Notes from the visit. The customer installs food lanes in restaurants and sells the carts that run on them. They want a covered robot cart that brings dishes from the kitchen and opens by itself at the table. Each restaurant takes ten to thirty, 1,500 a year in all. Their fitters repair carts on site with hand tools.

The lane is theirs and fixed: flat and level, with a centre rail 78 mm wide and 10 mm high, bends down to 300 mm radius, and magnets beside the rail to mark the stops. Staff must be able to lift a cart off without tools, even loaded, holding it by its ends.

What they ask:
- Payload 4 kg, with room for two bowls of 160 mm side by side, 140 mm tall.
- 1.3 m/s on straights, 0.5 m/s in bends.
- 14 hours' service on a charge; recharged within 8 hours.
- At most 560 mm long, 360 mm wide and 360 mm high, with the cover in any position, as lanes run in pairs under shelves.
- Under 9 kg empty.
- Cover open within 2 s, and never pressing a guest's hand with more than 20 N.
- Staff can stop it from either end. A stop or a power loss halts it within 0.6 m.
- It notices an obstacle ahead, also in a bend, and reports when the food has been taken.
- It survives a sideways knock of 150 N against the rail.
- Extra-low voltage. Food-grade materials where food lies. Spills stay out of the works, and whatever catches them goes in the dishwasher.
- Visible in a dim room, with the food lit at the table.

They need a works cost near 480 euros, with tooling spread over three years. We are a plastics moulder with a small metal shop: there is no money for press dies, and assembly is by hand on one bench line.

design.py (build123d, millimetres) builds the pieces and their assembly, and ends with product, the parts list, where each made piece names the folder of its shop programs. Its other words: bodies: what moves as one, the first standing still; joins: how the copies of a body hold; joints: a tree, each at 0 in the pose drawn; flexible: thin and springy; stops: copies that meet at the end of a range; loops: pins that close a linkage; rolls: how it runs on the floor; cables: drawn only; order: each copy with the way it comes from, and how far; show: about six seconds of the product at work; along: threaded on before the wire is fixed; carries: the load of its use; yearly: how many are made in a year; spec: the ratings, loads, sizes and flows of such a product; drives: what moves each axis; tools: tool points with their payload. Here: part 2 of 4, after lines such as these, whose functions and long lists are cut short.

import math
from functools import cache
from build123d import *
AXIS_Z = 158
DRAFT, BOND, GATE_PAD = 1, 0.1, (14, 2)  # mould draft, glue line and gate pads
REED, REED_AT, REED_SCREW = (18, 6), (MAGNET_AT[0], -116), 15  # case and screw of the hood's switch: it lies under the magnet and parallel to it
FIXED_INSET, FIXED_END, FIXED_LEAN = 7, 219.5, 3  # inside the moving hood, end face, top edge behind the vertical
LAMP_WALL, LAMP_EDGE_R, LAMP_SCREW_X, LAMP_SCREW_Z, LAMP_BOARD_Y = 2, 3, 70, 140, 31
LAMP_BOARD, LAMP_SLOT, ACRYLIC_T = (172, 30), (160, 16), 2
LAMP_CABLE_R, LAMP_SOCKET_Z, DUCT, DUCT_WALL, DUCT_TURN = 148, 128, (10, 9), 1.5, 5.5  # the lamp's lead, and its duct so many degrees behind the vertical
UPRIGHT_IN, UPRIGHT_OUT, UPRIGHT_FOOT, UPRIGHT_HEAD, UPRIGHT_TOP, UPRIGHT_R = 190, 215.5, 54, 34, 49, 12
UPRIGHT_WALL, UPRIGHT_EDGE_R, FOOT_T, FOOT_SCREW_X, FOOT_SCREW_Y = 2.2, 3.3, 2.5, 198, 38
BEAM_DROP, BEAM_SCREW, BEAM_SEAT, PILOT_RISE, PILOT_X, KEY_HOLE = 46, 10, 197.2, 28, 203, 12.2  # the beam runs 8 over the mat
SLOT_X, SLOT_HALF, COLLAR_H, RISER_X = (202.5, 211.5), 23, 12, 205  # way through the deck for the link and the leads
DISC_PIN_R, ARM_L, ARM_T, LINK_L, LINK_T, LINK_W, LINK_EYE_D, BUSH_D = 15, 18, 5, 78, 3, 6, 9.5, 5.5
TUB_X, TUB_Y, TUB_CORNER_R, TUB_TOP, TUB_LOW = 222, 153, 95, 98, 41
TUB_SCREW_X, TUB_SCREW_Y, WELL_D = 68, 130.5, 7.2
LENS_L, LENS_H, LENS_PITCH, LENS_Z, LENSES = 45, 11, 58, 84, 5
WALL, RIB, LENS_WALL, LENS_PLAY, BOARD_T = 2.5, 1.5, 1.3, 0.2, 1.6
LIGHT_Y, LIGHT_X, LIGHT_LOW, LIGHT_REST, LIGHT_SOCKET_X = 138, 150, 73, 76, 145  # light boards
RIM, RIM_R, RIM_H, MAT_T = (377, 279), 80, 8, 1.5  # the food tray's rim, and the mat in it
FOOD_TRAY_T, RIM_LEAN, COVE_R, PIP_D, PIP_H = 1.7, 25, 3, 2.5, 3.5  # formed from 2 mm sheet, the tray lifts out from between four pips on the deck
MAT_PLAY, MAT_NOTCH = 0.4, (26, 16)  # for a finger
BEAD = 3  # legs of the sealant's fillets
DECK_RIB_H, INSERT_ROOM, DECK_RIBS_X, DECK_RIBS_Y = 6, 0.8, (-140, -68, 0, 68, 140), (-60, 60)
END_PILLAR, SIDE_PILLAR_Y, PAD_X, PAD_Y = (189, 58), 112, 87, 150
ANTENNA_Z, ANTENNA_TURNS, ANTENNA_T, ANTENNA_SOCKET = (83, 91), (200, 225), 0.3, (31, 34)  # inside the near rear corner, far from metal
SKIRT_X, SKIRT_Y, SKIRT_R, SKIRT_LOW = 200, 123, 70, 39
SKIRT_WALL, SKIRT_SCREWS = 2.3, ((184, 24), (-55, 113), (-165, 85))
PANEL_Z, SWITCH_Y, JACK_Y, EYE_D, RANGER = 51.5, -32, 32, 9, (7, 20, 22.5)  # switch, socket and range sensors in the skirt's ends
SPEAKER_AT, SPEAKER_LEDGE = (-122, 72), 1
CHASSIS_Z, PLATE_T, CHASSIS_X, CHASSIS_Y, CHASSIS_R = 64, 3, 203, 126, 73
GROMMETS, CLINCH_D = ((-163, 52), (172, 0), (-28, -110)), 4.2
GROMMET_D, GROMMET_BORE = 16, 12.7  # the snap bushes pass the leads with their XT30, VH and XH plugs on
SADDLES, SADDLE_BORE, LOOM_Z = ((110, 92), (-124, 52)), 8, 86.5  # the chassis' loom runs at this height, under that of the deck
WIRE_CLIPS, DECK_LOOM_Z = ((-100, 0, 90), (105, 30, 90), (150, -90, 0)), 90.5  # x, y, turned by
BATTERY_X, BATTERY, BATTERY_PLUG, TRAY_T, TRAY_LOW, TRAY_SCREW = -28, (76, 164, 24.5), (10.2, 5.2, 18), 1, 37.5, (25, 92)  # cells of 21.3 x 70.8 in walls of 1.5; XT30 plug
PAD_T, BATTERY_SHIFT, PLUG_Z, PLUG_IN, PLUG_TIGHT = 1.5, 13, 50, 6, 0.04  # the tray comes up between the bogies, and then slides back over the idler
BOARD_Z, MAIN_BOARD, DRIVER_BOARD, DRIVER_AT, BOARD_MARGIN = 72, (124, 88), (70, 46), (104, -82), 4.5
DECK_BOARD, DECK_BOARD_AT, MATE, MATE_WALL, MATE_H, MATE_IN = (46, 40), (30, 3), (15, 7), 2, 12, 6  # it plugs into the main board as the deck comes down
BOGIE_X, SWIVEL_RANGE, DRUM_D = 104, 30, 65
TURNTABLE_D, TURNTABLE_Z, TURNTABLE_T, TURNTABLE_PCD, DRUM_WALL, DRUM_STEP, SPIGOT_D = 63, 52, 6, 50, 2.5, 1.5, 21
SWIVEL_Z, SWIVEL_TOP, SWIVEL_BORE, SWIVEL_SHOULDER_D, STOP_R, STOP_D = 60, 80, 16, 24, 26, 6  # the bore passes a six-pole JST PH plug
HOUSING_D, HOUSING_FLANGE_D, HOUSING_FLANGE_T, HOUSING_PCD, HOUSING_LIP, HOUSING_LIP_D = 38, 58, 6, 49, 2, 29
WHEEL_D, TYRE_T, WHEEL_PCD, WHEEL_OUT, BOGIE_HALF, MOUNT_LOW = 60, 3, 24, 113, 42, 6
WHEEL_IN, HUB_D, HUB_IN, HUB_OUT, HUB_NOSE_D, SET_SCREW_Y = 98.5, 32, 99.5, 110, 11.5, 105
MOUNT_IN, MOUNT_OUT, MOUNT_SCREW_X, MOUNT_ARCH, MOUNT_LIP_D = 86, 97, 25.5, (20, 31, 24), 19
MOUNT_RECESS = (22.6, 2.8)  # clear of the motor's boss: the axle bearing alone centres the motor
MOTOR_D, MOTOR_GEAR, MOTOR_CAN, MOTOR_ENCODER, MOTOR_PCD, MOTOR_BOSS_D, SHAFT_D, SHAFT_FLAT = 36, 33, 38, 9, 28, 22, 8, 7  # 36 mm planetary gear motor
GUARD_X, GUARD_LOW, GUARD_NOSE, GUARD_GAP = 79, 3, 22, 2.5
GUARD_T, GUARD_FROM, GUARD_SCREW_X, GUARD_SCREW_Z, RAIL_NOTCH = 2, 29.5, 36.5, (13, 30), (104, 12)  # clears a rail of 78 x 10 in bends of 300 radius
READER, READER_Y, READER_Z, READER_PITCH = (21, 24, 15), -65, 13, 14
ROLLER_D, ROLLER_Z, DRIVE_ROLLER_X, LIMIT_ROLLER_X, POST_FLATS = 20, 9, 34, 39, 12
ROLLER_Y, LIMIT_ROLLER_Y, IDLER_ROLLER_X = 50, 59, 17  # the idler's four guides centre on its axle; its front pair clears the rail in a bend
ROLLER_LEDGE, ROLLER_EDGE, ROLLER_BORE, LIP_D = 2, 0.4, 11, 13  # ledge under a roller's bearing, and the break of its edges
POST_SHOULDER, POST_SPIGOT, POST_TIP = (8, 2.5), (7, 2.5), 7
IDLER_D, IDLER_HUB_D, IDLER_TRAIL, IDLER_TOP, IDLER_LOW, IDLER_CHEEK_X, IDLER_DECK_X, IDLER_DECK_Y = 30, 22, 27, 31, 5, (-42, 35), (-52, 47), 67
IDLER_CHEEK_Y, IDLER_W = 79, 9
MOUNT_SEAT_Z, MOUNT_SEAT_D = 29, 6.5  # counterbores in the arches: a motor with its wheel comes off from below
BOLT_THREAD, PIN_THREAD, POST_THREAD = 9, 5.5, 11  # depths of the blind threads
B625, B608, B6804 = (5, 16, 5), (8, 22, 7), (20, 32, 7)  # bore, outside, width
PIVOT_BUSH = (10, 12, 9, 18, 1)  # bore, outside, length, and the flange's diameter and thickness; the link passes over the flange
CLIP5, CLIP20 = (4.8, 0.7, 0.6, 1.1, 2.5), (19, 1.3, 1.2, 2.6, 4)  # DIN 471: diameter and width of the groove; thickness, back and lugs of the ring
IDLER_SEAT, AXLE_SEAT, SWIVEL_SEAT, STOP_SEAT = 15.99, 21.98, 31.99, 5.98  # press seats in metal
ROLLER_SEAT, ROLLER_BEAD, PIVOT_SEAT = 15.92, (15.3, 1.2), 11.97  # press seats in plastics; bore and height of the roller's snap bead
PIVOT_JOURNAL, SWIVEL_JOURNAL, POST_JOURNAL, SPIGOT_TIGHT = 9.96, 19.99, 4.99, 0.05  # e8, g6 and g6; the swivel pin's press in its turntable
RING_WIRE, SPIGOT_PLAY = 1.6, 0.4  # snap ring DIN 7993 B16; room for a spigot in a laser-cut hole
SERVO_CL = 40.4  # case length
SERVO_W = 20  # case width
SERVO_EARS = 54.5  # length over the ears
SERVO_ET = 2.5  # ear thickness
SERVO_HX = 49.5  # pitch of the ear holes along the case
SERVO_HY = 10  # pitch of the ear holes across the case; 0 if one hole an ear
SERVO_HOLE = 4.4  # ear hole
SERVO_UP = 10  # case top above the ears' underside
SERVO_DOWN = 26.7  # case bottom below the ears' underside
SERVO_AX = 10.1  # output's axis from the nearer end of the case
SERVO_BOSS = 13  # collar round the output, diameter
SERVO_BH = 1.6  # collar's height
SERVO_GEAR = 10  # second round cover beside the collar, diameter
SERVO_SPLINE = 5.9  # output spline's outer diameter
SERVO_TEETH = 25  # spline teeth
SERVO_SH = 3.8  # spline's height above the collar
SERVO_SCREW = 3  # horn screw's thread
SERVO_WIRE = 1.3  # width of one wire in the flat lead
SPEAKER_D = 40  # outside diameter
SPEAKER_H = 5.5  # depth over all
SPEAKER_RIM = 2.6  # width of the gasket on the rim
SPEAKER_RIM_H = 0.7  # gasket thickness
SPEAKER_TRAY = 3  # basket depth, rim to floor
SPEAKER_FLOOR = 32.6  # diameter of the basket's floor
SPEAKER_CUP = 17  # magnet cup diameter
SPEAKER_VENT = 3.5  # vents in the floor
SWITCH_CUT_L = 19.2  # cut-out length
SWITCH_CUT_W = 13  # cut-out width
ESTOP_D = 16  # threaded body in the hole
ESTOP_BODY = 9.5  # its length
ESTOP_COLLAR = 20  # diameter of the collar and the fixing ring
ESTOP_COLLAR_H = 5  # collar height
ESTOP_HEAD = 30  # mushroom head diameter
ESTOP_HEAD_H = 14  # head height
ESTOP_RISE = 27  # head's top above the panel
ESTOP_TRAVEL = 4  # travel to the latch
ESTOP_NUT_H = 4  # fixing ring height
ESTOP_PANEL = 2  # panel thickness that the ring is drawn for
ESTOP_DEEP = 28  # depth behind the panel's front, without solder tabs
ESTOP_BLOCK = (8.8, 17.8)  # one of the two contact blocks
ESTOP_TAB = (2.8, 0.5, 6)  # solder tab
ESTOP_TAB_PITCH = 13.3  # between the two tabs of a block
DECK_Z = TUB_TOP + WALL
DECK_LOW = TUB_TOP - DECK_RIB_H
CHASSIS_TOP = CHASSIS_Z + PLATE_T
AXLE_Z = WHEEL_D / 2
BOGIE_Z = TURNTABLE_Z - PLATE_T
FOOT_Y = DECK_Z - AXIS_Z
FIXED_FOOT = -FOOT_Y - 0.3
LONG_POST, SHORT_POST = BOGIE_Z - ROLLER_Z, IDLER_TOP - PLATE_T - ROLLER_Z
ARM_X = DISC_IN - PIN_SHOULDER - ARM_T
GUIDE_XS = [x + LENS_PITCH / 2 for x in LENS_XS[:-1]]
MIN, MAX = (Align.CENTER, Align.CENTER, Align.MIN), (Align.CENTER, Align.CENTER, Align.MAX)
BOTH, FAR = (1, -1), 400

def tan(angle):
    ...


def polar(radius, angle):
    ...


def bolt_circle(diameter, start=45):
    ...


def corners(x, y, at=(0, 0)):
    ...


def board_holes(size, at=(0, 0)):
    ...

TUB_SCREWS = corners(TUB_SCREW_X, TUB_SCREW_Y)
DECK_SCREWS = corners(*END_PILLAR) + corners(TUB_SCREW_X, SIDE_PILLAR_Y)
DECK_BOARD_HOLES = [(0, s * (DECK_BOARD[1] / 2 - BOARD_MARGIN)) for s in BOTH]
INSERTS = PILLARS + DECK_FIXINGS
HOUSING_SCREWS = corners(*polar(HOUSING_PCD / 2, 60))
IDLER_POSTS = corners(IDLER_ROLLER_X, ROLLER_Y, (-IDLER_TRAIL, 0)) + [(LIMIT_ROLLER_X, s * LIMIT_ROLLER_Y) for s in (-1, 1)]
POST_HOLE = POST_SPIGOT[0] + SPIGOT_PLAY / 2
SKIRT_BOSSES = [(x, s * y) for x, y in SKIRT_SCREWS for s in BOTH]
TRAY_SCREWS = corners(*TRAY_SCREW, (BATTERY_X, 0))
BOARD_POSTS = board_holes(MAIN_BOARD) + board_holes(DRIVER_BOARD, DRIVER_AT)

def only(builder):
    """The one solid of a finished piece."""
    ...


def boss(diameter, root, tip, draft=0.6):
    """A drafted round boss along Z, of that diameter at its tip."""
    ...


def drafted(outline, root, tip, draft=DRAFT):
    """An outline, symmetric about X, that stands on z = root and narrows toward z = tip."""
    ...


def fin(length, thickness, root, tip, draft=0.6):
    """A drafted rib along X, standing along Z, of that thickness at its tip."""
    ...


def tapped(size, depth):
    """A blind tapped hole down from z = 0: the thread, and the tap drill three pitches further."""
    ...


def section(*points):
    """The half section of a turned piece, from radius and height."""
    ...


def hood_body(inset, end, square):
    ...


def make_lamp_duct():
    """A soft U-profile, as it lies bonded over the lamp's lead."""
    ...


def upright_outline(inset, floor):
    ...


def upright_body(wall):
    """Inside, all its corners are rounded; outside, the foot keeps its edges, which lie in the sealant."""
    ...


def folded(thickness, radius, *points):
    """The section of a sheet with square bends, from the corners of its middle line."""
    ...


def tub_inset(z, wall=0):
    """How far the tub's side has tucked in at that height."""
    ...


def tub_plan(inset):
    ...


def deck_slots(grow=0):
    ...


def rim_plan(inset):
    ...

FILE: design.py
def make_deck():
    low, lip = DECK_LOW, WALL + 0.6
    with BuildPart() as deck:
        extrude(Pos(Z=TUB_TOP) * tub_plan(0), amount=WALL, taper=DRAFT)
        x, y = polar(RIM_R - (RIM_H - PIP_H) * tan(RIM_LEAN) + PIP_D / 2 + 1, 45)
        with Locations(*corners(RIM[0] / 2 - RIM_R + x, RIM[1] / 2 - RIM_R + y)):
            add(boss(PIP_D, DECK_Z, DECK_Z + PIP_H, 15))
        fillet(deck.edges().group_by(Axis.Z)[-1], 1)
        extrude(Pos(Z=DECK_Z) * deck_slots(RIB), amount=COLLAR_H, taper=DRAFT)  # collars round the slots, higher than the tray
        add(drafted(tub_plan(lip), TUB_TOP, TUB_TOP - 3))
        add(drafted(tub_plan(lip + RIB), TUB_TOP - 3, TUB_TOP), mode=Mode.SUBTRACT)
        with Locations(*[Location((x, 0), (0, 0, 90)) for x in DECK_RIBS_X]):
            add(fin(2 * TUB_SCREW_Y, RIB - 0.1, TUB_TOP, low))
        with Locations(*[(0, y) for y in DECK_RIBS_Y]):
            add(fin(2 * END_PILLAR[0], RIB - 0.1, TUB_TOP, low))
        with Locations(*INSERTS):
            add(boss(8, TUB_TOP, low))
            with Locations((0, 0, low)):
                Cylinder(2, DECK_RIB_H + INSERT_ROOM, align=MIN, mode=Mode.SUBTRACT)
        extrude(Pos(Z=TUB_TOP) * deck_slots(), amount=WALL + COLLAR_H, taper=-DRAFT, mode=Mode.SUBTRACT)
        with Locations(*corners(FOOT_SCREW_X, FOOT_SCREW_Y)):
            Cylinder(2.25, FAR, mode=Mode.SUBTRACT)
    return only(deck)


def food_tray_body(wall, height=RIM_H):
    """The tray as a solid, from its floor up to that height over the deck."""
    inset = (RIM_H - height) * tan(RIM_LEAN) + wall / math.cos(math.radians(RIM_LEAN))
    with BuildPart() as body:
        add(drafted(rim_plan(inset), height, wall, RIM_LEAN))
        fillet(body.edges().group_by(Axis.Z)[0], COVE_R + FOOD_TRAY_T - wall)
    return body.part


def make_food_tray():
    """It catches what is spilt, and goes into the dishwasher with the mat; the deck under it is flat, and is wiped."""
    with BuildPart() as tray:
        add(food_tray_body(0))
        add(food_tray_body(FOOD_TRAY_T), mode=Mode.SUBTRACT)
    return only(tray)


def mat_corners():
    """The outline with its radii, on the flat of the tray's floor. The notch in the far edge lets a finger under the mat."""
    inset, (wide, deep) = RIM_H * tan(RIM_LEAN) + (COVE_R + FOOD_TRAY_T) * tan(45 - RIM_LEAN / 2) + MAT_PLAY, MAT_NOTCH
    x, y, r = RIM[0] / 2 - inset, RIM[1] / 2 - inset, RIM_R - inset
    notch = [(wide / 2, y, 4), (wide / 2, y - deep, 10)]
    return [(-x, -y, r), (x, -y, r), (x, y, r), *notch, *[(-a, b, radius) for a, b, radius in notch[::-1]], (-x, y, r)]


def make_mat():
    with BuildPart() as mat:
        with BuildSketch() as outline:
            Polygon(*[corner[:2] for corner in mat_corners()], align=None)
            for x, y, radius in mat_corners():
                fillet(outline.vertices().sort_by_distance((x, y, 0))[0], radius)
        extrude(amount=MAT_T)
    return only(mat)


@cache
def skirt_body(wall):
    with BuildPart() as body:
        with BuildSketch(mode=Mode.PRIVATE) as rim:
            inset = wall - (CHASSIS_Z - SKIRT_LOW) * tan(DRAFT)
            RectangleRounded(2 * (SKIRT_X - inset), 2 * (SKIRT_Y - inset), SKIRT_R - inset)
        add(drafted(rim.sketch, CHASSIS_Z, SKIRT_LOW + wall))
        fillet(body.edges().group_by(Axis.Z)[0], 3 - wall)
    return body.part


def skirt_end(side, y):
    """The outer face of one end of the skirt."""
    return Plane((side * (SKIRT_X + (PANEL_Z - SKIRT_LOW) * tan(DRAFT)), y, PANEL_Z), x_dir=(0, side, 0), z_dir=(side, 0, -tan(DRAFT)))


SKIRT_PORTS = ((1, 0, EYE_D), (-1, 0, EYE_D), (-1, JACK_Y, 8.2))


def skirt_openings():
    """The floor is open round the drive bogie's swing, the battery tray and the idler's drum."""
    apex = (BOGIE_HALF + 5) / math.cos(math.radians(SWIVEL_RANGE))
    with BuildSketch() as openings:
        with Locations((BOGIE_X, 0)):
            Circle(WHEEL_OUT + 5.5)
        Polygon((BOGIE_X + apex, 0), (BOGIE_X + apex + FAR * tan(SWIVEL_RANGE), -FAR), (FAR * 2, 0), (BOGIE_X + apex + FAR * tan(SWIVEL_RANGE), FAR), align=None, mode=Mode.SUBTRACT)
        with Locations((BATTERY_X - BATTERY[0] / 2 - 4, 0)):
            RectangleRounded(BOGIE_X + 60, 2 * TRAY_SCREW[1] + 28, 5, align=(Align.MIN, Align.CENTER))
        with Locations((-BOGIE_X, 0)):
            Circle(TURNTABLE_D / 2 + 4)
        with Locations(*DECK_SCREWS):
            Circle(4.5)
        with Locations(*corners(TUB_SCREW_X, SIDE_PILLAR_Y - 7)):
            Rectangle(9, 14)
        with Locations(SPEAKER_AT):
            for y, length in ((-12, 20), (-6, 29), (0, 32), (6, 29), (12, 20)):
                with Locations((0, y)):
                    SlotOverall(length, 3)
    return openings.sketch


def make_skirt():
    floor = SKIRT_LOW + SKIRT_WALL
    back = SKIRT_X - SKIRT_WALL - RANGER[0] - 0.4
    with BuildPart() as skirt:
        add(skirt_body(0))
        add(skirt_body(SKIRT_WALL), mode=Mode.SUBTRACT)
        with Locations(*SKIRT_BOSSES):  # bosses, pockets for the range sensors and the speaker's seat
            add(boss(6, floor, CHASSIS_Z))
            add(boss(1.95, CHASSIS_Z, floor + 1), mode=Mode.SUBTRACT)
        with Locations(*corners(back + 3.8, RANGER[1] / 2 + 0.85)):
            add(fin(10, 1.2, floor - 1, PANEL_Z + 4))
        with Locations(*[Location(p, (0, 0, 90)) for p in corners(back - 0.6, RANGER[1] / 2 - 1.2)]):
            add(fin(4, 1.1, floor - 1, PANEL_Z + 3))
        with Locations((*SPEAKER_AT, floor)):
            Cylinder(SPEAKER_D / 2 + 1.6, 2.8, align=MIN)
            Cylinder(SPEAKER_D / 2 - SPEAKER_RIM + 0.6, 2.8, align=MIN, mode=Mode.SUBTRACT)
        with Locations((*SPEAKER_AT, floor + SPEAKER_LEDGE)):
            Cylinder(SPEAKER_D / 2 + 0.2, 2.8, align=MIN, mode=Mode.SUBTRACT)
        extrude(Pos(Z=SKIRT_LOW) * skirt_openings(), amount=SKIRT_WALL, dir=(0, 0, 1), mode=Mode.SUBTRACT)
        for side, y, d in SKIRT_PORTS:
            with Locations(skirt_end(side, y)):
                Cylinder(d / 2, 2 * SKIRT_WALL + 1, mode=Mode.SUBTRACT)
        with Locations(skirt_end(-1, SWITCH_Y)):
            Box(SWITCH_CUT_L + 0.2, SWITCH_CUT_W, 2 * SKIRT_WALL + 1, mode=Mode.SUBTRACT)
    return only(skirt)


def make_chassis():
    with BuildPart() as chassis:
        with BuildSketch(Plane.XY.offset(CHASSIS_Z)):
            RectangleRounded(2 * CHASSIS_X, 2 * CHASSIS_Y, CHASSIS_R)
            with Locations(*[(s * TUB_SCREW_X, 0) for s in BOTH]):
                RectangleRounded(20, 2 * TUB_SCREW_Y + 11, 5)
            with Locations((-CHASSIS_X, ARM_L - 5)):
                RectangleRounded(2 * (CHASSIS_X - ARM_X + 2), 26, 2, mode=Mode.SUBTRACT)  # room for the swing arm
            for s in BOTH:
                with Locations((s * BOGIE_X, 0)):
                    Circle((HOUSING_D + SPIGOT_PLAY) / 2, mode=Mode.SUBTRACT)
                    with Locations(*HOUSING_SCREWS):
                        Circle(2.25, mode=Mode.SUBTRACT)
                add(Pos(s * BOGIE_X, 0) * stop_slot(), mode=Mode.SUBTRACT)
            for points, d in ((DECK_SCREWS + SKIRT_BOSSES, 3.4), (TUB_SCREWS + TRAY_SCREWS + BOARD_POSTS, CLINCH_D), (GROMMETS, GROMMET_D + 0.2), (SADDLES, 4.8)):
                with Locations(*points):
                    Circle(d / 2, mode=Mode.SUBTRACT)
        extrude(amount=PLATE_T)
    return only(chassis)


def stop_slot():
    """The curved slot whose ends stop a swivel's dowel."""
    play = 0.4
    with BuildSketch() as slot:
        reach = SWIVEL_RANGE - math.degrees(play / STOP_R) + 0.05
        SlotArc(Edge.make_circle(STOP_R, start_angle=-reach, end_angle=reach), STOP_D + 2 * play)
    return slot.sketch


def make_battery_tray():
    t, x, y = TRAY_T, BATTERY[0] / 2 + 0.4, BATTERY[1] / 2 + 0.4
    low, top, end = TRAY_LOW + t / 2, CHASSIS_Z - t / 2, TRAY_SCREW[1] + 6
    with BuildPart() as tray:
        hat = folded(t, t, (-end, top), (-y - t / 2, top), (-y - t / 2, low), (y + t / 2, low), (y + t / 2, top), (end, top))
        extrude(Plane.YZ * hat, amount=x - t - 2, both=True)
        extrude(Plane.XZ * folded(t, t, (-x - t / 2, low + 12), (-x - t / 2, low), (x + t / 2, low), (x + t / 2, low + 12)), amount=y - t - 2, both=True)
        with Locations(*corners(*TRAY_SCREW)):
            Cylinder(1.7, FAR, mode=Mode.SUBTRACT)
        with BuildSketch(Plane.XZ):  # window for the plug
            with Locations((0, PLUG_Z)):
                RectangleRounded(BATTERY_PLUG[0] + 6, BATTERY_PLUG[1] + 5, 2)
        extrude(amount=FAR, mode=Mode.SUBTRACT)
    return only(tray)


def make_battery_pad():
    with BuildPart() as pad:
        with BuildSketch():
            RectangleRounded(BATTERY[0] - 3, 20, 4)
        extrude(amount=PAD_T)
    return only(pad)


def board(size, holes, hole=3.2):
    with BuildPart() as card:
        with BuildSketch():
            RectangleRounded(*size, 2)
            with Locations(*holes):
                Circle(hole / 2, mode=Mode.SUBTRACT)
        extrude(amount=BOARD_T)
    return only(card)


def make_main_board():
    return board(MAIN_BOARD, board_holes(MAIN_BOARD))


def make_driver_board():
    return board(DRIVER_BOARD, board_holes(DRIVER_BOARD))


def make_deck_board():
    return board(DECK_BOARD, DECK_BOARD_HOLES)


LAMP_BOARD_HOLES = [(s * LAMP_SCREW_X, LAMP_BOARD[1] / 2 - BOARD_MARGIN) for s in BOTH]


def make_lamp_board():
    return board(LAMP_BOARD, LAMP_BOARD_HOLES)


def make_light_board():
    """Its origin lies behind the middle lens. Notches in its lower edge sit on the tub's guides."""
    low, top = LIGHT_LOW - LENS_Z, TUB_TOP - 0.2 - LENS_Z
    with BuildPart() as card:
        with BuildSketch():
            with Locations((0, (low + top) / 2)):
                RectangleRounded(2 * LIGHT_X, top - low, 1)
            with Locations(*[(x, low) for x in GUIDE_XS]):
                RectangleRounded(2, 2 * (LIGHT_REST - LIGHT_LOW) + 0.2, 0.5, mode=Mode.SUBTRACT)
        extrude(amount=BOARD_T)
    return only(card)


# ---- Swivels and bogies. Heights count from the lane; the wheels' pieces lie about Z, outward from the middle.

LIP_Z = SWIVEL_Z + B6804[2]
HOUSING_TOP = LIP_Z + HOUSING_LIP + B6804[2]
TURNTABLE_TOP = TURNTABLE_Z + TURNTABLE_T
SWIVEL_LOW = TURNTABLE_Z - 2
SWIVEL_GROOVE = (HOUSING_TOP + 0.05, HOUSING_TOP + 0.05 + CLIP20[1])


def swivel_profile():
    """The pin's outside, from the spigot that carries the turntable to the top of its journal."""
    spigot, shoulder, journal = (SPIGOT_D + SPIGOT_TIGHT) / 2, SWIVEL_SHOULDER_D / 2, SWIVEL_JOURNAL / 2
    return [(spigot - 0.5, SWIVEL_LOW), (spigot, SWIVEL_LOW + 1), (spigot, TURNTABLE_TOP), (shoulder, TURNTABLE_TOP), (shoulder, SWIVEL_Z), (journal, SWIVEL_Z),
            (journal, SWIVEL_TOP - 0.7), (journal - 0.7, SWIVEL_TOP)]


def swivel_bore():
    """Both mouths are countersunk, so that they don't chafe the leads."""
    r = SWIVEL_BORE / 2
    return [(r + 0.8, SWIVEL_LOW), (r, SWIVEL_LOW + 0.8), (r, SWIVEL_TOP - 0.8), (r + 0.8, SWIVEL_TOP)]


def make_swivel_pin():
    with BuildPart() as pin:
        revolve(section(*swivel_profile(), *swivel_bore()[::-1]))
        add(ring(CLIP20[0], SWIVEL_SHOULDER_D, CLIP20[1], SWIVEL_GROOVE[0]), mode=Mode.SUBTRACT)
    return only(pin)


def make_turntable():
    with BuildPart() as table:
        with BuildSketch(Plane.XY.offset(TURNTABLE_Z)):
            Circle(TURNTABLE_D / 2)
            Circle(SPIGOT_D / 2, mode=Mode.SUBTRACT)
            with Locations(*bolt_circle(TURNTABLE_PCD)):
                Circle(2, mode=Mode.SUBTRACT)
            with Locations((STOP_R, 0)):
                Circle(STOP_SEAT / 2, mode=Mode.SUBTRACT)
        extrude(amount=TURNTABLE_T)
    return only(table)


def housing_profile():
    body, flange, top = HOUSING_D / 2, HOUSING_FLANGE_D / 2, CHASSIS_TOP + HOUSING_FLANGE_T
    return [(body - 0.5, SWIVEL_Z), (body, SWIVEL_Z + 0.5), (body, CHASSIS_TOP), (flange, CHASSIS_TOP), (flange, top - 0.5), (flange - 0.5, top), (body, top), (body, HOUSING_TOP - 0.5), (body - 0.5, HOUSING_TOP)]


def housing_bore():
    """A seat from each end. The lip between the two bearings holds the bogie both ways."""
    seat, lip = SWIVEL_SEAT / 2, HOUSING_LIP_D / 2
    return [(seat + 0.5, SWIVEL_Z), (seat, SWIVEL_Z + 0.5), (seat, LIP_Z), (lip, LIP_Z), (lip, LIP_Z + HOUSING_LIP), (seat, LIP_Z + HOUSING_LIP), (seat, HOUSING_TOP - 0.5), (seat + 0.5, HOUSING_TOP)]


def make_swivel_housing():
    with BuildPart() as housing:
        revolve(section(*housing_profile(), *housing_bore()[::-1]))
        with Locations(*HOUSING_SCREWS):
            Cylinder(2, FAR, mode=Mode.SUBTRACT)
    return only(housing)


def drum_bore():
    """From the top down: the recess that centres the drum on its turntable, and the tube's own bore."""
    recess, bore = (TURNTABLE_D + SPIGOT_PLAY / 2) / 2, DRUM_D / 2 - DRUM_WALL
    return [(recess, TURNTABLE_Z + DRUM_STEP), (recess, TURNTABLE_Z), (bore, TURNTABLE_Z), (bore, IDLER_TOP)]


def make_idler_drum():
    with BuildPart() as drum:
        revolve(section((DRUM_D / 2, IDLER_TOP), (DRUM_D / 2, TURNTABLE_Z + DRUM_STEP), *drum_bore()))
    return only(drum)


MOUNT_Y = (MOUNT_IN + MOUNT_OUT) / 2
MOUNT_SCREWS = corners(MOUNT_SCREW_X, MOUNT_Y)


def make_bogie_plate():
    with BuildPart() as plate:
        with BuildSketch(Plane.XY.offset(BOGIE_Z)):
            RectangleRounded(2 * BOGIE_HALF, 2 * MOUNT_OUT, 3)
            Circle((SPIGOT_D + SPIGOT_PLAY) / 2, mode=Mode.SUBTRACT)
            with Locations(*bolt_circle(TURNTABLE_PCD)):
                Circle(2.25, mode=Mode.SUBTRACT)
            with Locations(*corners(DRIVE_ROLLER_X, ROLLER_Y)):
                Circle(POST_HOLE / 2, mode=Mode.SUBTRACT)
            with Locations(*MOUNT_SCREWS):
                Circle(CLINCH_D / 2, mode=Mode.SUBTRACT)
        extrude(amount=PLATE_T)
    return only(plate)


GUARD_HOLES = [(s * GUARD_SCREW_X, z - AXLE_Z) for s in BOTH for z in GUARD_SCREW_Z]


def mount_outline():
    inner, outer, top = MOUNT_ARCH
    with BuildSketch() as outline:
        with Locations((0, (MOUNT_LOW + BOGIE_Z) / 2 - AXLE_Z)):
            RectangleRounded(2 * BOGIE_HALF, BOGIE_Z - MOUNT_LOW, 1)
        with Locations(*[(s * (inner + outer) / 2, MOUNT_LOW - AXLE_Z) for s in BOTH]):
            SlotOverall(2 * (top - MOUNT_LOW), outer - inner, rotation=90, mode=Mode.SUBTRACT)
    return outline.sketch


def make_motor_mount():
    with BuildPart() as mount:
        extrude(Pos(Z=MOUNT_IN) * mount_outline(), amount=MOUNT_OUT - MOUNT_IN)
        Cylinder(MOUNT_LIP_D / 2, FAR, mode=Mode.SUBTRACT)
        with Locations((0, 0, MOUNT_OUT)):
            Cylinder(AXLE_SEAT / 2, B608[2], align=MAX, mode=Mode.SUBTRACT)
        with Locations((0, 0, MOUNT_IN)):
            Cylinder(MOUNT_RECESS[0] / 2, MOUNT_RECESS[1], align=MIN, mode=Mode.SUBTRACT)
        seats = mount.edges().filter_by(GeomType.CIRCLE).filter_by(lambda e: abs(e.radius - AXLE_SEAT / 2) < 0.5).sort_by(Axis.Z)
        chamfer([seats[0], seats[-1]], 0.3)
        with Locations(*bolt_circle(MOTOR_PCD), *GUARD_HOLES):
            Cylinder(1.7, FAR, mode=Mode.SUBTRACT)
        with Locations(*[Location((s * MOUNT_SCREW_X, MOUNT_SEAT_Z - AXLE_Z, MOUNT_Y), (-90, 0, 0)) for s in BOTH]):
            Cylinder(1.7, BOGIE_Z, align=MIN, mode=Mode.SUBTRACT)
            Cylinder(MOUNT_SEAT_D / 2, MOUNT_SEAT_Z, align=MAX, mode=Mode.SUBTRACT)
    return only(mount)


def hub_profile():
    nose, r = HUB_NOSE_D / 2, HUB_D / 2
    return [(nose, MOUNT_OUT), (nose, HUB_IN), (r - 0.5, HUB_IN), (r, HUB_IN + 0.5), (r, HUB_OUT - 0.5), (r - 0.5, HUB_OUT)]


def make_wheel_hub():
    with BuildPart() as hub:
        revolve(section((SHAFT_D / 2, MOUNT_OUT + 0.3), (SHAFT_D / 2 + 0.3, MOUNT_OUT), *hub_profile(), (SHAFT_D / 2, HUB_OUT)))
        with Locations(*bolt_circle(WHEEL_PCD, 0)):
            Cylinder(1.5, FAR, mode=Mode.SUBTRACT)
        with Locations(Plane((0, 0, SET_SCREW_Y), z_dir=(1, 1, 0))):
            Cylinder(2, HUB_D, align=MIN, mode=Mode.SUBTRACT)
    return only(hub)


RIM_KEY = (0.8, 4)  # depth and width of the groove that keys a tyre


def keyed_rim(r, start, end):
    depth, width = RIM_KEY
    a, b = (start + end - width) / 2, (start + end + width) / 2
    return [(r, start), (r, a), (r - depth, a), (r - depth, b), (r, b), (r, end)]


def wheel_bore():
    hollow, pilot = WHEEL_D / 2 - TYRE_T - 3, HUB_D / 2 + 0.03
    return [(hollow, WHEEL_IN), (hollow, HUB_OUT - 1.5), (pilot, HUB_OUT - 1.5), (pilot, HUB_OUT)]


def make_drive_wheel():
    with BuildPart() as wheel:
        revolve(section(*keyed_rim(WHEEL_D / 2 - TYRE_T, WHEEL_IN, WHEEL_OUT), (0, WHEEL_OUT), (0, HUB_OUT), *wheel_bore()[::-1]))
        with Locations(*bolt_circle(WHEEL_PCD, 0)):
            Cylinder(1.7, FAR, mode=Mode.SUBTRACT)
    return only(wheel)


def tyre(diameter, rim, start, end):
    r, middle = diameter / 2, (start + end) / 2
    with BuildPart() as tread:
        with BuildSketch(Plane.XZ):
            with BuildLine():
                Polyline((r - 0.5, start), *keyed_rim(rim / 2, start, end), (r - 0.5, end))
                ThreePointArc((r - 0.5, end), (r, middle), (r - 0.5, start))
            make_face()
        revolve()
    return only(tread)


def make_drive_tyre():
    return tyre(WHEEL_D, WHEEL_D - 2 * TYRE_T, WHEEL_IN, WHEEL_OUT)


IDLER_SPAN = (1 - IDLER_W, 1)
RING_GROOVE = (B625[1] + RING_WIRE + 0.1, -B625[2] - RING_WIRE - 0.1, -B625[2])  # diameter and heights


def idler_bore():
    """From the mouth, over the bearing's seat, to the far side of the lip."""
    seat, (mouth, end) = IDLER_SEAT / 2, IDLER_SPAN
    return [(seat + 0.3, mouth), (seat, mouth + 0.3), (seat, 0), (LIP_D / 2, 0), (LIP_D / 2, end)]


def make_idler_wheel():
    d, start, end = RING_GROOVE
    with BuildPart() as wheel:
        revolve(section(*keyed_rim(IDLER_HUB_D / 2, *IDLER_SPAN), *idler_bore()[::-1]))
        with Locations((0, 0, start)):
            Cylinder(d / 2, end - start, align=MIN, mode=Mode.SUBTRACT)
    return only(wheel)


def make_idler_tyre():
    return tyre(IDLER_D, IDLER_HUB_D, *IDLER_SPAN)


ROLLER_TOP, ROLLER_LOW = ROLLER_BEAD[1], -B625[2] - ROLLER_LEDGE


def roller_profile():
    """From the top down. The tread is straight over its whole height, so that a side load can't lift it; 7.4 mm of it lie on the rail's flank."""
    r = ROLLER_D / 2
    return [(r - ROLLER_EDGE, ROLLER_TOP), (r, ROLLER_TOP - ROLLER_EDGE), (r, ROLLER_LOW + ROLLER_EDGE), (r - ROLLER_EDGE, ROLLER_LOW)]


def roller_bore():
    """The lead-in and bore of the bead that snaps over the bearing, and the ledge. The seat is a recess between them."""
    bead = ROLLER_BEAD[0] / 2
    return [(bead + 0.5, ROLLER_TOP), (bead, ROLLER_TOP - 0.8), (bead, -B625[2]), (ROLLER_BORE / 2, -B625[2]), (ROLLER_BORE / 2, ROLLER_LOW)]


def make_guide_roller():
    with BuildPart() as roller:
        revolve(section(*roller_profile(), *roller_bore()[::-1]))
        Cylinder(ROLLER_SEAT / 2, B625[2], align=MAX, mode=Mode.SUBTRACT)
    return only(roller)


def post_journal():
    """From the tip to the corners of the hexagon. The bearing's shoulder lies at z = 0."""
    journal, (shoulder, high), r = POST_JOURNAL / 2, POST_SHOULDER, POST_FLATS / 2 + 1
    return [(journal - 0.3, -POST_TIP), (journal, 0.3 - POST_TIP), (journal, 0), (shoulder / 2, 0), (shoulder / 2, high), (r, high + 1)]


def post_spigot(length):
    """From the tapped end to the corners of the hexagon. The spigot locates the post in its plate."""
    r, end = POST_SPIGOT[0] / 2, length + POST_SPIGOT[1]
    return [(r - 0.3, end), (r, end - 0.3), (r, length), (POST_FLATS / 2 + 1, length)]


CLIP_Z = -B625[2] - 0.05 - CLIP5[1]


def post(length):
    end = length + POST_SPIGOT[1]
    with BuildPart() as pin:
        revolve(section((0, -POST_TIP), *post_journal(), *post_spigot(length)[::-1], (0, end)))
        with BuildSketch():
            RegularPolygon(POST_FLATS / 2, 6, major_radius=False)
        extrude(amount=FAR, both=True, mode=Mode.INTERSECT)
        add(ring(CLIP5[0], POST_FLATS, CLIP5[1], CLIP_Z), mode=Mode.SUBTRACT)
        with Locations((0, 0, end)):
            add(tapped(5, POST_THREAD), mode=Mode.SUBTRACT)
    return only(pin)


def make_long_post():
    return post(LONG_POST)


def make_short_post():
    return post(SHORT_POST)


def guard(front):
    """A bright hoop round one end of the drive bogie, drawn toward +X."""
    t, y, x = GUARD_T, MOUNT_IN - GUARD_T / 2, GUARD_X - GUARD_T / 2
    top = (SKIRT_LOW if front else TRAY_LOW) - GUARD_GAP  # the rear one swings under the battery
    with BuildPart() as hoop:
        extrude(Pos(Z=GUARD_LOW) * folded(t, t, (GUARD_FROM, -y), (x, -y), (x, y), (GUARD_FROM, y)), amount=top - GUARD_LOW, dir=(0, 0, 1))
        with BuildSketch(Plane.XZ) as side:
            if front:
                Polygon((GUARD_X - 4.5, GUARD_NOSE), (GUARD_X + 1, GUARD_NOSE), (GUARD_X + 1, top + 1), (68, top + 1), (68, 31), align=None)
                Polygon((53, 6), (70, 6), (70, 21), (63, 28), (53, 23), align=None)
                with Locations((58, top - 4)):
                    SlotOverall(12, 3.5)
            else:
                Polygon((51, 8), (70, 8), (70, 20), (66, top - 2.5), (61, top - 2.5), align=None)
                fillet(side.vertices(), 1.5)
            with Locations(*[(GUARD_SCREW_X, z) for z in GUARD_SCREW_Z]):
                Circle(CLINCH_D / 2)
        extrude(amount=FAR, both=True, mode=Mode.SUBTRACT)
        with BuildSketch(Plane.YZ):
            RectangleRounded(RAIL_NOTCH[0], 2 * RAIL_NOTCH[1], 3)
            if front:
                with Locations(*[(READER_Y + s * READER_PITCH / 2, READER_Z) for s in BOTH]):
                    Circle(1.7)
        extrude(amount=FAR, mode=Mode.SUBTRACT)
    return only(hoop)


def make_front_guard():
    return guard(True)


def make_rear_guard():
    return guard(False)


def make_idler_frame():
    t, (x0, x1) = PLATE_T, IDLER_CHEEK_X
    y, top = IDLER_CHEEK_Y - t / 2, IDLER_TOP - t / 2
    with BuildPart() as frame:
        extrude(Plane.YZ.offset(x0) * folded(t, t, (-y, IDLER_LOW), (-y, top), (y, top), (y, IDLER_LOW)), amount=x1 - x0, dir=(1, 0, 0))
        fillet(frame.edges().filter_by(Axis.Y).group_by(Axis.Z)[0], 3)
        with BuildSketch(Plane.XY.offset(IDLER_TOP - t)):
            with Locations((sum(IDLER_DECK_X) / 2, 0)):
                RectangleRounded(IDLER_DECK_X[1] - IDLER_DECK_X[0], 2 * IDLER_DECK_Y, 6)
        extrude(amount=t)
        with Locations(*bolt_circle(TURNTABLE_PCD)):
            Cylinder(2.25, FAR, mode=Mode.SUBTRACT)
        with Locations(*IDLER_POSTS, Location((-IDLER_TRAIL, 0, IDLER_D / 2), (90, 0, 0))):
            Cylinder(POST_HOLE / 2, FAR, mode=Mode.SUBTRACT)
    return only(frame)


# ---- Bought parts, to their catalogue sizes


def ring(bore, outside, height, start=0):
    with BuildPart() as part:
        revolve(section((bore / 2, start), (outside / 2, start), (outside / 2, start + height), (bore / 2, start + height)))
    return part.part


def bearing(size):
    """The inner ring, and the outer ring with its two seals, which lie a little under its faces."""
    bore, outside, width = size
    race, land = bore + 0.32 * (outside - bore), outside - 0.2 * (outside - bore)
    return ring(bore, race, width), ring(land, outside, width) + ring(race + 0.1, land, width - 0.6, 0.3)


def screw(kind, d, length):
    """A button head (ISO 7380), socket cap (ISO 4762) or tapping screw."""
    head, high, key = {"button": (1.9 * d, 0.55 * d, {3: 2, 4: 2.5, 5: 3}.get(d)), "cap": (1.5 * d + 1, d, {3: 2.5, 4: 3}.get(d)), "tapping": (1.9 * d, 0.83 * d, None)}[kind]
    r, point = d / 2, 0.8 * d if kind == "tapping" else 0.12 * d
    with BuildPart() as part:
        with BuildSketch(Plane.XZ):
            with BuildLine():
                edge = {"button": 0.15, "cap": 0.9, "tapping": 0.5}[kind] * high
                top = {"button": 0.22, "cap": 0.45, "tapping": 0.33}[kind] * head
                Polyline((top, high), (0, high), (0, -length), (max(r - point, 0.1 * d), -length), (r, point - length), (r, 0), (head / 2, 0), (head / 2, edge))
                RadiusArc((head / 2, edge), (top, high), -0.6 * head)
            make_face()
        revolve()
        with BuildSketch(Plane.XY.offset(high)):
            if key:
                RegularPolygon(key / 2, 6, major_radius=False)
            else:
                Rectangle(0.5 * head, 0.12 * head)
                Rectangle(0.12 * head, 0.5 * head)
        extrude(amount=-0.6 * high, mode=Mode.SUBTRACT)
    return part.part

def hexagon(flats, bore, height):
    with BuildPart() as nut:
        with BuildSketch():
            RegularPolygon(flats / 2, 6, major_radius=False)
            Circle(bore / 2, mode=Mode.SUBTRACT)
        extrude(amount=height)
    return nut.part


def make_pivot_bush():
    bore, outside, length, flange, t = PIVOT_BUSH
    with BuildPart() as bush:
        revolve(section((bore / 2, t - length), (outside / 2 - 0.45, t - length), (outside / 2, t - length + 0.8), (outside / 2, 0), (flange / 2, 0), (flange / 2, t), (bore / 2 + 0.3, t), (bore / 2, t - 0.3)))
    return bush.part


def circlip(size):
    """DIN 471, as it sits on the floor of its groove."""
    groove, _, t, back, lug = size
    inner, gap = groove / 2, 0.18 * groove
    with BuildPart() as clip:
        with BuildSketch():
            with Locations((0, 0.2 * back)):
                Circle(inner + 0.8 * back)
            Rectangle(gap + 2 * min(lug, 1.55 * back), inner + lug, align=(Align.CENTER, Align.MAX))
            Circle(inner + lug, mode=Mode.INTERSECT)
            Circle(inner, mode=Mode.SUBTRACT)
            Rectangle(gap, 2 * groove, align=(Align.CENTER, Align.MAX), mode=Mode.SUBTRACT)
            with Locations(*[(s * (gap / 2 + 0.75 * back), -inner - 0.3 * lug) for s in BOTH]):
                Circle(0.38 * back, mode=Mode.SUBTRACT)  # for the pliers
        extrude(amount=t)
    return clip.part


def make_snap_ring():
    with BuildPart() as wire:
        with BuildSketch(Plane.XZ):
            with Locations((B625[1] / 2, 0)):
                Circle(RING_WIRE / 2)
        revolve(revolution_arc=320)
    return wire.part


def make_wire_saddle():
    """A nylon post with a split ring for the leads; its barb snaps into the chassis."""
    rise, bore = LOOM_Z - CHASSIS_TOP, SADDLE_BORE
    with BuildPart() as saddle:
        revolve(section((0, -PLATE_T - 4), (1.5, -PLATE_T - 4), (2.8, -PLATE_T - 0.1), (2.3, -PLATE_T - 0.1), (2.3, 0), (4.5, 0), (4.5, 1.2), (2, 2), (2, rise - bore / 2), (0, rise - bore / 2)))
        with Locations((0, 0, -0.3)):
            Box(10, 1.4, 10, align=MAX, mode=Mode.SUBTRACT)
        with BuildSketch(Plane.XZ):
            with Locations((0, rise)):
                Circle(bore / 2 + 1.2)
                Circle(bore / 2, mode=Mode.SUBTRACT)
                Rectangle(0.8, bore, align=(Align.CENTER, Align.MIN), mode=Mode.SUBTRACT)
        extrude(amount=2.5, both=True)
    return saddle.part


def make_wire_clip():
    """A self-adhesive nylon clip; its split loop hangs toward -Z, round leads that run along Y."""
    drop = TUB_TOP - DECK_LOOM_Z
    with BuildPart() as clip:
        Box(16, 14, 1.2, align=MAX)
        with BuildSketch(Plane.XZ):
            with Locations((0, -(drop + 3) / 2)):
                RectangleRounded(14, drop + 3, 2)
                RectangleRounded(11.6, drop + 0.6, 0.8, mode=Mode.SUBTRACT)
            with Locations((6.4, -drop / 2)):
                Rectangle(2, 0.8, mode=Mode.SUBTRACT)
        extrude(amount=3, both=True)
    return clip.part


def make_set_screw():
    with BuildPart() as grub:
        Cylinder(2, 10, align=MAX)
        chamfer(grub.edges().sort_by(Axis.Z)[0], 0.5)
        with BuildSketch():
            RegularPolygon(1, 6, major_radius=False)
        extrude(amount=-2.5, mode=Mode.SUBTRACT)
    return grub.part


def shoulder_screw(shoulder, thread):
    """A ground shoulder of 4 on an M3 thread."""
    with BuildPart() as pin:
        revolve(section((0, -thread), (1.5, -thread), (1.5, 0), (1.98, 0), (1.98, shoulder), (3.5, shoulder), (3.5, shoulder + 3), (0, shoulder + 3)))
        with BuildSketch(Plane.XY.offset(shoulder + 3)):
            RegularPolygon(1, 6, major_radius=False)
        extrude(amount=-1.5, mode=Mode.SUBTRACT)
    return pin.part


def make_dowel():
    with BuildPart() as dowel:
        Cylinder(STOP_D / 2, 14, align=MIN)
        chamfer(dowel.edges().filter_by(GeomType.CIRCLE), 0.5)
    return dowel.part


def make_clinch_nut():
    with BuildPart() as nut:
        revolve(section((1.5, -0.9), (CLINCH_D / 2, -0.9), (CLINCH_D / 2, 0), (3.15, 0), (3.15, 1.5), (1.5, 1.5)))
    return nut.part


def make_snap_bush():
    bore, body = GROMMET_BORE / 2, GROMMET_D / 2
    with BuildPart() as bush:
        revolve(section((bore, 1.6), (body + 1.2, 1.6), (body + 1.2, 0), (body, 0), (body, -PLATE_T - 0.1), (body + 0.5, -PLATE_T - 0.1), (body - 0.3, -PLATE_T - 4), (bore, -PLATE_T - 4)))
        with Locations((0, 0, -1)):
            Box(20, 1.5, 10, align=MAX, mode=Mode.SUBTRACT)
            Box(1.5, 20, 10, align=MAX, mode=Mode.SUBTRACT)
    return bush.part


def make_blind_grommet(panel=UPRIGHT_WALL):
    with BuildPart() as grommet:
        revolve(section((0, 2), (8, 2), (8, 0), (6, 0), (6, -panel), (8, -panel), (8, -panel - 2), (4, -panel - 2), (4, 0.5), (0, 0.5)))
        fillet(grommet.edges().group_by(Axis.Z)[0] + grommet.edges().group_by(Axis.Z)[-1], 0.8)
    return grommet.part


def fixed_room(inset):
    """All that lies so far inside the fixed hood's outer face, in the car's coordinates."""
    return FIXED * hood_body(FIXED_INSET + inset, FIXED_END - inset, False)


def foot_bead():
    """Under the fixed hood's foot, and as a fillet along its inside."""
    def under(inset, z):
        return fixed_room(inset).split(Plane.XY.offset(z), Keep.BOTTOM)

    slope = [under(inset, z).faces().sort_by(Axis.Z)[-1] for inset, z in ((WALL + BEAD + 1, DECK_Z - 1), (WALL - 1, DECK_Z + BEAD + 2))]
    with BuildPart() as room:
        loft(slope, ruled=True)
    with BuildPart() as bead:
        add([fixed_room(WALL), under(0.5, AXIS_Z - FIXED_FOOT)])
        with Locations((0, UPRIGHT_FOOT - 1, DECK_Z)):
            Box(2 * FAR, FAR, BEAD + 1.5, align=(Align.CENTER, Align.MIN, Align.MIN), mode=Mode.INTERSECT)
        add([room.part, DRIVEN * upright_body(0), IDLE * upright_body(0)], mode=Mode.SUBTRACT)
    return bead.part


def upright_bead():
    """Round the idle upright: a fillet at its foot, a flush joint between its rim and the fixed hood's end, and a fillet where that end stands beyond it."""
    low = FOOT_Y - 2 * BEAD
    with BuildPart() as bead:
        loft([Pos(Z=UPRIGHT_OUT - BEAD) * upright_outline(1, low), Pos(Z=UPRIGHT_OUT + BEAD) * upright_outline(1 - 2 * BEAD, low)], ruled=True)
        split(bisect_by=Plane.YZ)
        extrude(Pos(Z=UPRIGHT_OUT) * upright_outline(0, low), amount=BEAD)
        with BuildSketch(Plane((0, FOOT_Y, UPRIGHT_OUT), x_dir=AHEAD, z_dir=AWAY)):
            RectangleRounded(2 * (UPRIGHT_FOOT + BEAD), 2 * (UPRIGHT_OUT - UPRIGHT_IN + BEAD), BEAD + UPRIGHT_EDGE_R)
        extrude(amount=BEAD + 1.5, taper=45)
        split(bisect_by=Plane((0, FOOT_Y, 0), z_dir=AWAY))
        add(upright_body(0), mode=Mode.SUBTRACT)
        extrude(Pos(Z=UPRIGHT_OUT - 1) * upright_outline(UPRIGHT_WALL, low), amount=FAR, mode=Mode.SUBTRACT)
        add(IDLE.inverse() * fixed_room(WALL), mode=Mode.INTERSECT)
    return IDLE * bead.part


def make_sealant():
    """One bead of silicone, as it is laid: it shuts every joint between deck, fixed hood, uprights and the foot of the lamp's duct."""
    wall, (wide, deep) = FIXED_END - WALL, DUCT
    with BuildPart() as foot:
        with Locations((-wall, UPRIGHT_TOP * tan(DUCT_TURN))):
            add(fin(2 * deep, wide, AXIS_Z + UPRIGHT_TOP - 1, AXIS_Z + UPRIGHT_TOP + BEAD, 30))
        add(DRIVEN * upright_body(0), mode=Mode.SUBTRACT)
        add(fixed_room(WALL), mode=Mode.INTERSECT)
    with BuildPart() as bead:
        add(upright_bead())
        mirror(about=Plane.YZ)
        add([foot_bead(), foot.part])
        add(LAMP_DUCT * make_lamp_duct(), mode=Mode.SUBTRACT)
        with Locations(LAMP_DUCT * Pos(-wall, UPRIGHT_TOP)):
            Box(2 * (deep - DUCT_WALL - 0.2), 4 * BEAD, wide - 2 * DUCT_WALL, mode=Mode.SUBTRACT)  # the lamp's lead passes here, inside the duct
    return only(bead)


def make_stop_pad():
    with BuildPart() as pad:
        Cone(2.5, 3, 2, align=MAX)
    return pad.part


def make_gear_motor():
    r, can = MOTOR_D / 2, -MOTOR_GEAR - MOTOR_CAN
    with BuildPart() as motor:
        revolve(section((0, can - MOTOR_ENCODER), (r - 2, can - MOTOR_ENCODER), (r - 2, can), (r - 1, can), (r - 0.2, can + 0.8), (r - 0.2, -MOTOR_GEAR), (r, -MOTOR_GEAR), (r, -0.4), (r - 0.4, 0),
                        (MOTOR_BOSS_D / 2, 0), (MOTOR_BOSS_D / 2, 2.5), (SHAFT_D / 2 + 0.1, 2.5), (SHAFT_D / 2 + 0.1, -7), (0, -7)))
        with Locations(*bolt_circle(MOTOR_PCD)):
            Cylinder(1.5, 7, align=MAX, mode=Mode.SUBTRACT)
        with Locations((-r, 0, can - MOTOR_ENCODER / 2)):
            Box(8, 13.8, 4.5)  # JST PH socket, with its plug
    return motor.part


def make_motor_shaft():
    length = HUB_OUT - 0.5 - MOUNT_IN
    with BuildPart() as shaft:
        with Locations((0, 0, -7)):
            Cylinder(SHAFT_D / 2, length + 7, align=MIN)
        chamfer(shaft.edges().sort_by(Axis.Z)[-1], 0.4)
        with Locations(Location((*polar(SHAFT_FLAT, 45), length), (0, 0, 45))):
            Box(SHAFT_D, SHAFT_D, 11, align=MAX, mode=Mode.SUBTRACT)
    return shaft.part


def make_battery():
    with BuildPart() as pack:
        Box(*BATTERY, align=MIN)
        fillet(pack.edges(), 2)
        with Locations(Location((0, PLUG_IN - BATTERY[1] / 2, PLUG_Z - TRAY_LOW - TRAY_T), (90, 0, 0))):
            add(xt30(PLUG_TIGHT), mode=Mode.SUBTRACT)  # its keyed socket
    return pack.part


def xt30(less):
    wide, thick, long = BATTERY_PLUG
    with BuildPart() as plug:
        Box(wide - less, thick - less, long, align=MIN)
        chamfer(plug.edges().filter_by(Axis.Z).group_by(Axis.X)[0], 1.5)
    return plug.part


def make_battery_plug():
    return xt30(0)


def make_deck_socket():
    """The ten-pole blind-mate pair: the socket's funnel gathers the plug."""
    with BuildPart() as socket:
        Box(MATE[0] + 2 * MATE_WALL, MATE[1] + 2 * MATE_WALL, MATE_H, align=MIN)
        with Locations((0, 0, MATE_H)):
            Box(MATE[0] + 0.4, MATE[1] + 0.4, MATE_IN + 1, align=MAX, mode=Mode.SUBTRACT)
        chamfer(socket.faces().sort_by(Axis.Z)[-1].inner_wires()[0].edges(), 1.2)
    return socket.part


def make_deck_plug():
    with BuildPart() as plug:
        Box(*MATE, DECK_LOW - BOARD_Z - 2 * BOARD_T - MATE_H + MATE_IN, align=MIN)
        chamfer(plug.faces().sort_by(Axis.Z)[-1].edges(), 0.8)
    return plug.part


def make_hood_switch():
    """Its flange lies under the boss, and its case reaches up beside it, with the reed along X."""
    with BuildPart() as switch:
        with Locations((0, -REED_SCREW / 2)):
            Box(REED[0], REED_SCREW + REED[1], 2, align=MAX)
        with Locations((0, -REED_SCREW)):
            Box(*REED, DECK_RIB_H - 0.3, align=MIN)
        Cylinder(1.6, 10, mode=Mode.SUBTRACT)
    return switch.part


def make_antenna():
    """A self-adhesive foil, as it lies on the inside of the tub's corner."""
    side = lambda wall: [(TUB_CORNER_R - tub_inset(z, wall), z) for z in (ANTENNA_Z[0], sum(ANTENNA_Z) / 2, ANTENNA_Z[1])]
    back, front = side(WALL + 0.03), side(WALL + ANTENNA_T)
    with BuildPart() as foil:
        with BuildSketch(Plane.XZ):
            with BuildLine():
                ThreePointArc(*back)
                ThreePointArc(*front)
                Line(back[0], front[0])
                Line(back[2], front[2])
            make_face()
        revolve(revolution_arc=ANTENNA_TURNS[1] - ANTENNA_TURNS[0])
    return foil.part


def make_range_sensor():
    with BuildPart() as sensor:
        Box(*RANGER, align=(Align.MAX, Align.CENTER, Align.MIN))
        fillet(sensor.edges().filter_by(Axis.Y), 1)
        with Locations(Location((0, 0, PANEL_Z - SKIRT_LOW - SKIRT_WALL), (0, 90, 0))):
            Cylinder(EYE_D / 2 - 0.5, 0.6, mode=Mode.SUBTRACT)  # cover glass
    return sensor.part


def make_beam_sensor():
    """Its lens looks toward -Z."""
    seat = BEAM_SEAT - UPRIGHT_IN - UPRIGHT_WALL
    with BuildPart() as sensor:
        Box(10, 10, seat + 2, align=MIN)
        Cylinder(2.5, 2, align=MAX)
        with Locations((BEAM_SCREW - 0.5, 0, seat)):
            Box(9, 10, 2, align=MIN)
        with Locations((BEAM_SCREW, 0)):
            Cylinder(1.2, 20, mode=Mode.SUBTRACT)
    return sensor.part


def make_marker_reader():
    with BuildPart() as reader:
        Box(*READER, align=(Align.MAX, Align.CENTER, Align.CENTER))
        fillet(reader.edges().filter_by(Axis.X), 1.5)
        with Locations(*[Location((0, s * READER_PITCH / 2, 0), (0, 90, 0)) for s in BOTH]):
            Cylinder(1.5, 6, align=MAX, mode=Mode.SUBTRACT)
    return reader.part


def make_key_body():
    with BuildPart() as body:
        revolve(section((0, -18), (5, -18), (5, -12), (6, -12), (6, 0), (7, 0), (7, 0.7), (6.2, 1.5), (4.6, 1.5), (4.6, -2.5), (0, -2.5)))
        with Locations(*[(s * 2.5, 0, -18) for s in BOTH]):
            Box(0.5, 2.2, 5, align=MAX)
    return body.part


def make_key_button():
    with BuildPart() as button:
        with Locations((0, 0, -1)):
            Cylinder(4.5, 2.8, align=MIN)
        fillet(button.edges().sort_by(Axis.Z)[-1], 0.25)
    return button.part


def make_pilot_lens():
    """It sits in the same case as the key's button."""
    with BuildPart() as lens:
        with Locations((0, 0, -2.5)):
            Cylinder(4.6, 5, align=MIN)
        fillet(lens.edges().sort_by(Axis.Z)[-1], 0.9)
    return lens.part


def make_stop_body():
    with BuildPart() as body:
        Cylinder(ESTOP_COLLAR / 2, ESTOP_COLLAR_H, align=MIN)
        fillet(body.edges().group_by(Axis.Z)[-1], 1.2)
        Cylinder(ESTOP_D / 2, ESTOP_BODY, align=MAX)
        with Locations((0, 0, ESTOP_COLLAR_H)):
            Cylinder(0.41 * ESTOP_D + 0.15, 2 * ESTOP_TRAVEL + 2, mode=Mode.SUBTRACT)  # the head's stem slides here
    return body.part


def make_stop_head():
    with BuildPart() as head:
        with Locations((0, 0, ESTOP_RISE)):
            Cylinder(ESTOP_HEAD / 2, ESTOP_HEAD_H, align=MAX)
        fillet(head.edges().group_by(Axis.Z)[-1], ESTOP_HEAD_H / 2)
        fillet(head.edges().group_by(Axis.Z)[0], 1.5)
        with Locations((0, 0, ESTOP_COLLAR_H - 0.8)):
            Cylinder(0.41 * ESTOP_D, ESTOP_RISE - ESTOP_COLLAR_H - 2, align=MIN)
    return head.part


def make_stop_nut():
    with BuildPart() as nut:
        add(ring(ESTOP_D, ESTOP_COLLAR, ESTOP_NUT_H, -ESTOP_PANEL - ESTOP_NUT_H))
        with PolarLocations(ESTOP_COLLAR / 2, 12):
            Cylinder(1, 2 * ESTOP_BODY, mode=Mode.SUBTRACT)
    return nut.part


def make_stop_contacts():
    wide, long = ESTOP_BLOCK
    with BuildPart() as contacts:
        with Locations((0, 0, -ESTOP_BODY)):
            Box(ESTOP_COLLAR, ESTOP_COLLAR, 6, align=MAX)  # coupling on the body's end
            fillet(contacts.edges().filter_by(Axis.Z), 2)
            with GridLocations(wide, 0, 2, 1):
                Box(wide - 0.3, long, ESTOP_DEEP - ESTOP_BODY, align=MAX)
        with Locations((0, 0, -ESTOP_DEEP)):
            with GridLocations(wide, ESTOP_TAB_PITCH, 2, 2):
                Box(*ESTOP_TAB, align=MAX)
    return contacts.part


def make_charge_socket():
    with BuildPart() as socket:
        revolve(section((0, -13), (3.25, -13), (3.25, -8), (4, -8), (4, 0), (5, 0), (5, 2), (2.85, 2), (2.85, -7), (1, -7), (1, 0), (0, 0)))
    return socket.part


def make_servo_case():
    mid = SERVO_AX - SERVO_CL / 2
    with BuildPart() as case:
        with Locations((mid, 0, (SERVO_UP - SERVO_DOWN) / 2)):
            Box(SERVO_CL, SERVO_W, SERVO_UP + SERVO_DOWN)
        fillet(case.edges().filter_by(Axis.Z), SERVO_W * 0.05)
        for z in (SERVO_UP - 0.28 * (SERVO_UP + SERVO_DOWN) * 0.5, 0.25 * SERVO_UP - 0.75 * SERVO_DOWN):  # seams between lid, middle and floor
            with BuildSketch(Plane.XY.offset(z)):
                with Locations((mid, 0)):
                    Rectangle(SERVO_CL + 1, SERVO_W + 1)
                    Rectangle(SERVO_CL - 0.5, SERVO_W - 0.5, mode=Mode.SUBTRACT)
            extrude(amount=0.25, mode=Mode.SUBTRACT)
        with BuildSketch():
            with Locations((mid, 0)):
                RectangleRounded(SERVO_EARS, SERVO_W, SERVO_W * 0.08)
                with Locations(*[(x, y) for x in (-SERVO_HX / 2, SERVO_HX / 2) for y in (-SERVO_HY / 2, SERVO_HY / 2)]):
                    Circle(SERVO_HOLE / 2, mode=Mode.SUBTRACT)
        extrude(amount=SERVO_ET)
        with Locations((0, 0, SERVO_UP + SERVO_BH / 2)):
            Cylinder(SERVO_BOSS / 2, SERVO_BH)
        with Locations((-SERVO_BOSS / 2 - SERVO_GEAR * 0.15, 0, SERVO_UP + SERVO_BH / 2)):
            Cylinder(SERVO_GEAR / 2, SERVO_BH)
        with Locations((0, 0, SERVO_UP + SERVO_BH)):
            Hole(SERVO_SPLINE / 2 + 0.2, 2)
        with Locations((SERVO_AX, 0, 4 - SERVO_DOWN)):
            Box(3, 3 * SERVO_WIRE + 0.6, SERVO_WIRE + 0.6, mode=Mode.SUBTRACT)  # where the lead comes out
    return case.part


def make_servo_output():
    low, top = SERVO_UP + SERVO_BH - 2, SERVO_UP + SERVO_BH + SERVO_SH
    with BuildPart() as output:
        with Locations((0, 0, (low + top) / 2)):
            Cylinder(SERVO_SPLINE / 2, top - low)
        with Locations((0, 0, top - SERVO_SH / 2 + 0.2)):
            with PolarLocations(SERVO_SPLINE / 2, SERVO_TEETH):
                Box(0.1 * SERVO_SPLINE, 1.3 * SERVO_SPLINE / SERVO_TEETH, SERVO_SH - 0.4, mode=Mode.SUBTRACT)  # between the teeth
        with Locations((0, 0, top)):
            Hole(SERVO_SCREW / 2, SERVO_SH + 1)
    return output.part


def make_speaker_basket():
    a, b, g = SPEAKER_D / 2 - SPEAKER_RIM - 0.8, SPEAKER_FLOOR / 2, -SPEAKER_RIM_H
    with BuildPart() as basket:
        with BuildSketch(Plane.XZ):  # 0.5 mm sheet, pressed to a tray with a flat rim
            with BuildLine():
                Polyline((0, -SPEAKER_TRAY), (b, -SPEAKER_TRAY), (a, g), (SPEAKER_D / 2, g), (SPEAKER_D / 2, g - 0.5), (a + 0.5, g - 0.5), (b + 0.4, -SPEAKER_TRAY - 0.5), (0, -SPEAKER_TRAY - 0.5), close=True)
            make_face()
        revolve(axis=Axis.Z)
        with PolarLocations((SPEAKER_CUP + SPEAKER_FLOOR) / 4, 6):
            Cylinder(SPEAKER_VENT / 2, 100, mode=Mode.SUBTRACT)
        with Locations((0, 0, -SPEAKER_H)):
            Cylinder(SPEAKER_CUP / 2, SPEAKER_H - SPEAKER_TRAY, align=(Align.CENTER, Align.CENTER, Align.MIN))  # the magnet in its cup
        fillet(basket.edges().group_by(Axis.Z)[0], 0.5)
    return basket.part


def make_speaker_cone():
    a, g, c = SPEAKER_D / 2 - SPEAKER_RIM, -SPEAKER_RIM_H, SPEAKER_CUP * 0.36
    roll, low = 0.07 * SPEAKER_D, -SPEAKER_TRAY + 0.6
    with BuildPart() as cone:
        with BuildSketch(Plane.XZ):  # rim, roll, cone and dome: one curve drawn twice, 0.25 mm apart
            with BuildLine():
                for up in (0, 0.25):
                    Line((a - 0.02, g + up), (a - 0.8, g + up))
                    ThreePointArc((a - 0.8, g + up), (a - 0.8 - roll / 2, g + up + 0.1 * roll), (a - 0.8 - roll, g + up))
                    Line((a - 0.8 - roll, g + up), (c, low + up))
                    ThreePointArc((c, low + up), (c / 2, low + up + 0.19 * c), (0, low + up + 0.25 * c))
                Line((a - 0.02, g), (a - 0.02, g + 0.25))
                Line((0, low + 0.25 * c), (0, low + 0.25 * c + 0.25))
            make_face()
        revolve(axis=Axis.Z)
    return cone.part


def make_speaker_gasket():
    with BuildPart() as gasket:
        Cylinder(SPEAKER_D / 2, SPEAKER_RIM_H, align=(Align.CENTER, Align.CENTER, Align.MAX))
        Cylinder(SPEAKER_D / 2 - SPEAKER_RIM, SPEAKER_RIM_H, align=(Align.CENTER, Align.CENTER, Align.MAX), mode=Mode.SUBTRACT)
    return gasket.part


def make_speaker_terminals():
    wide = (SPEAKER_FLOOR - SPEAKER_CUP) / 2 - 0.6
    with BuildPart() as terminals:
        with Locations((0, -(SPEAKER_FLOOR + SPEAKER_CUP) / 4, -SPEAKER_TRAY - 0.5)):
            Box(SPEAKER_CUP * 0.38, wide, 0.6, align=(Align.CENTER, Align.CENTER, Align.MAX))
        with Locations((-SPEAKER_CUP * 0.1, -(SPEAKER_FLOOR + SPEAKER_CUP) / 4, -SPEAKER_TRAY - 1.1), (SPEAKER_CUP * 0.1, -(SPEAKER_FLOOR + SPEAKER_CUP) / 4, -SPEAKER_TRAY - 1.1)):
            Cylinder(min(wide, SPEAKER_CUP * 0.2) * 0.4, 0.2, align=(Align.CENTER, Align.CENTER, Align.MAX))  # solder
    return terminals.part
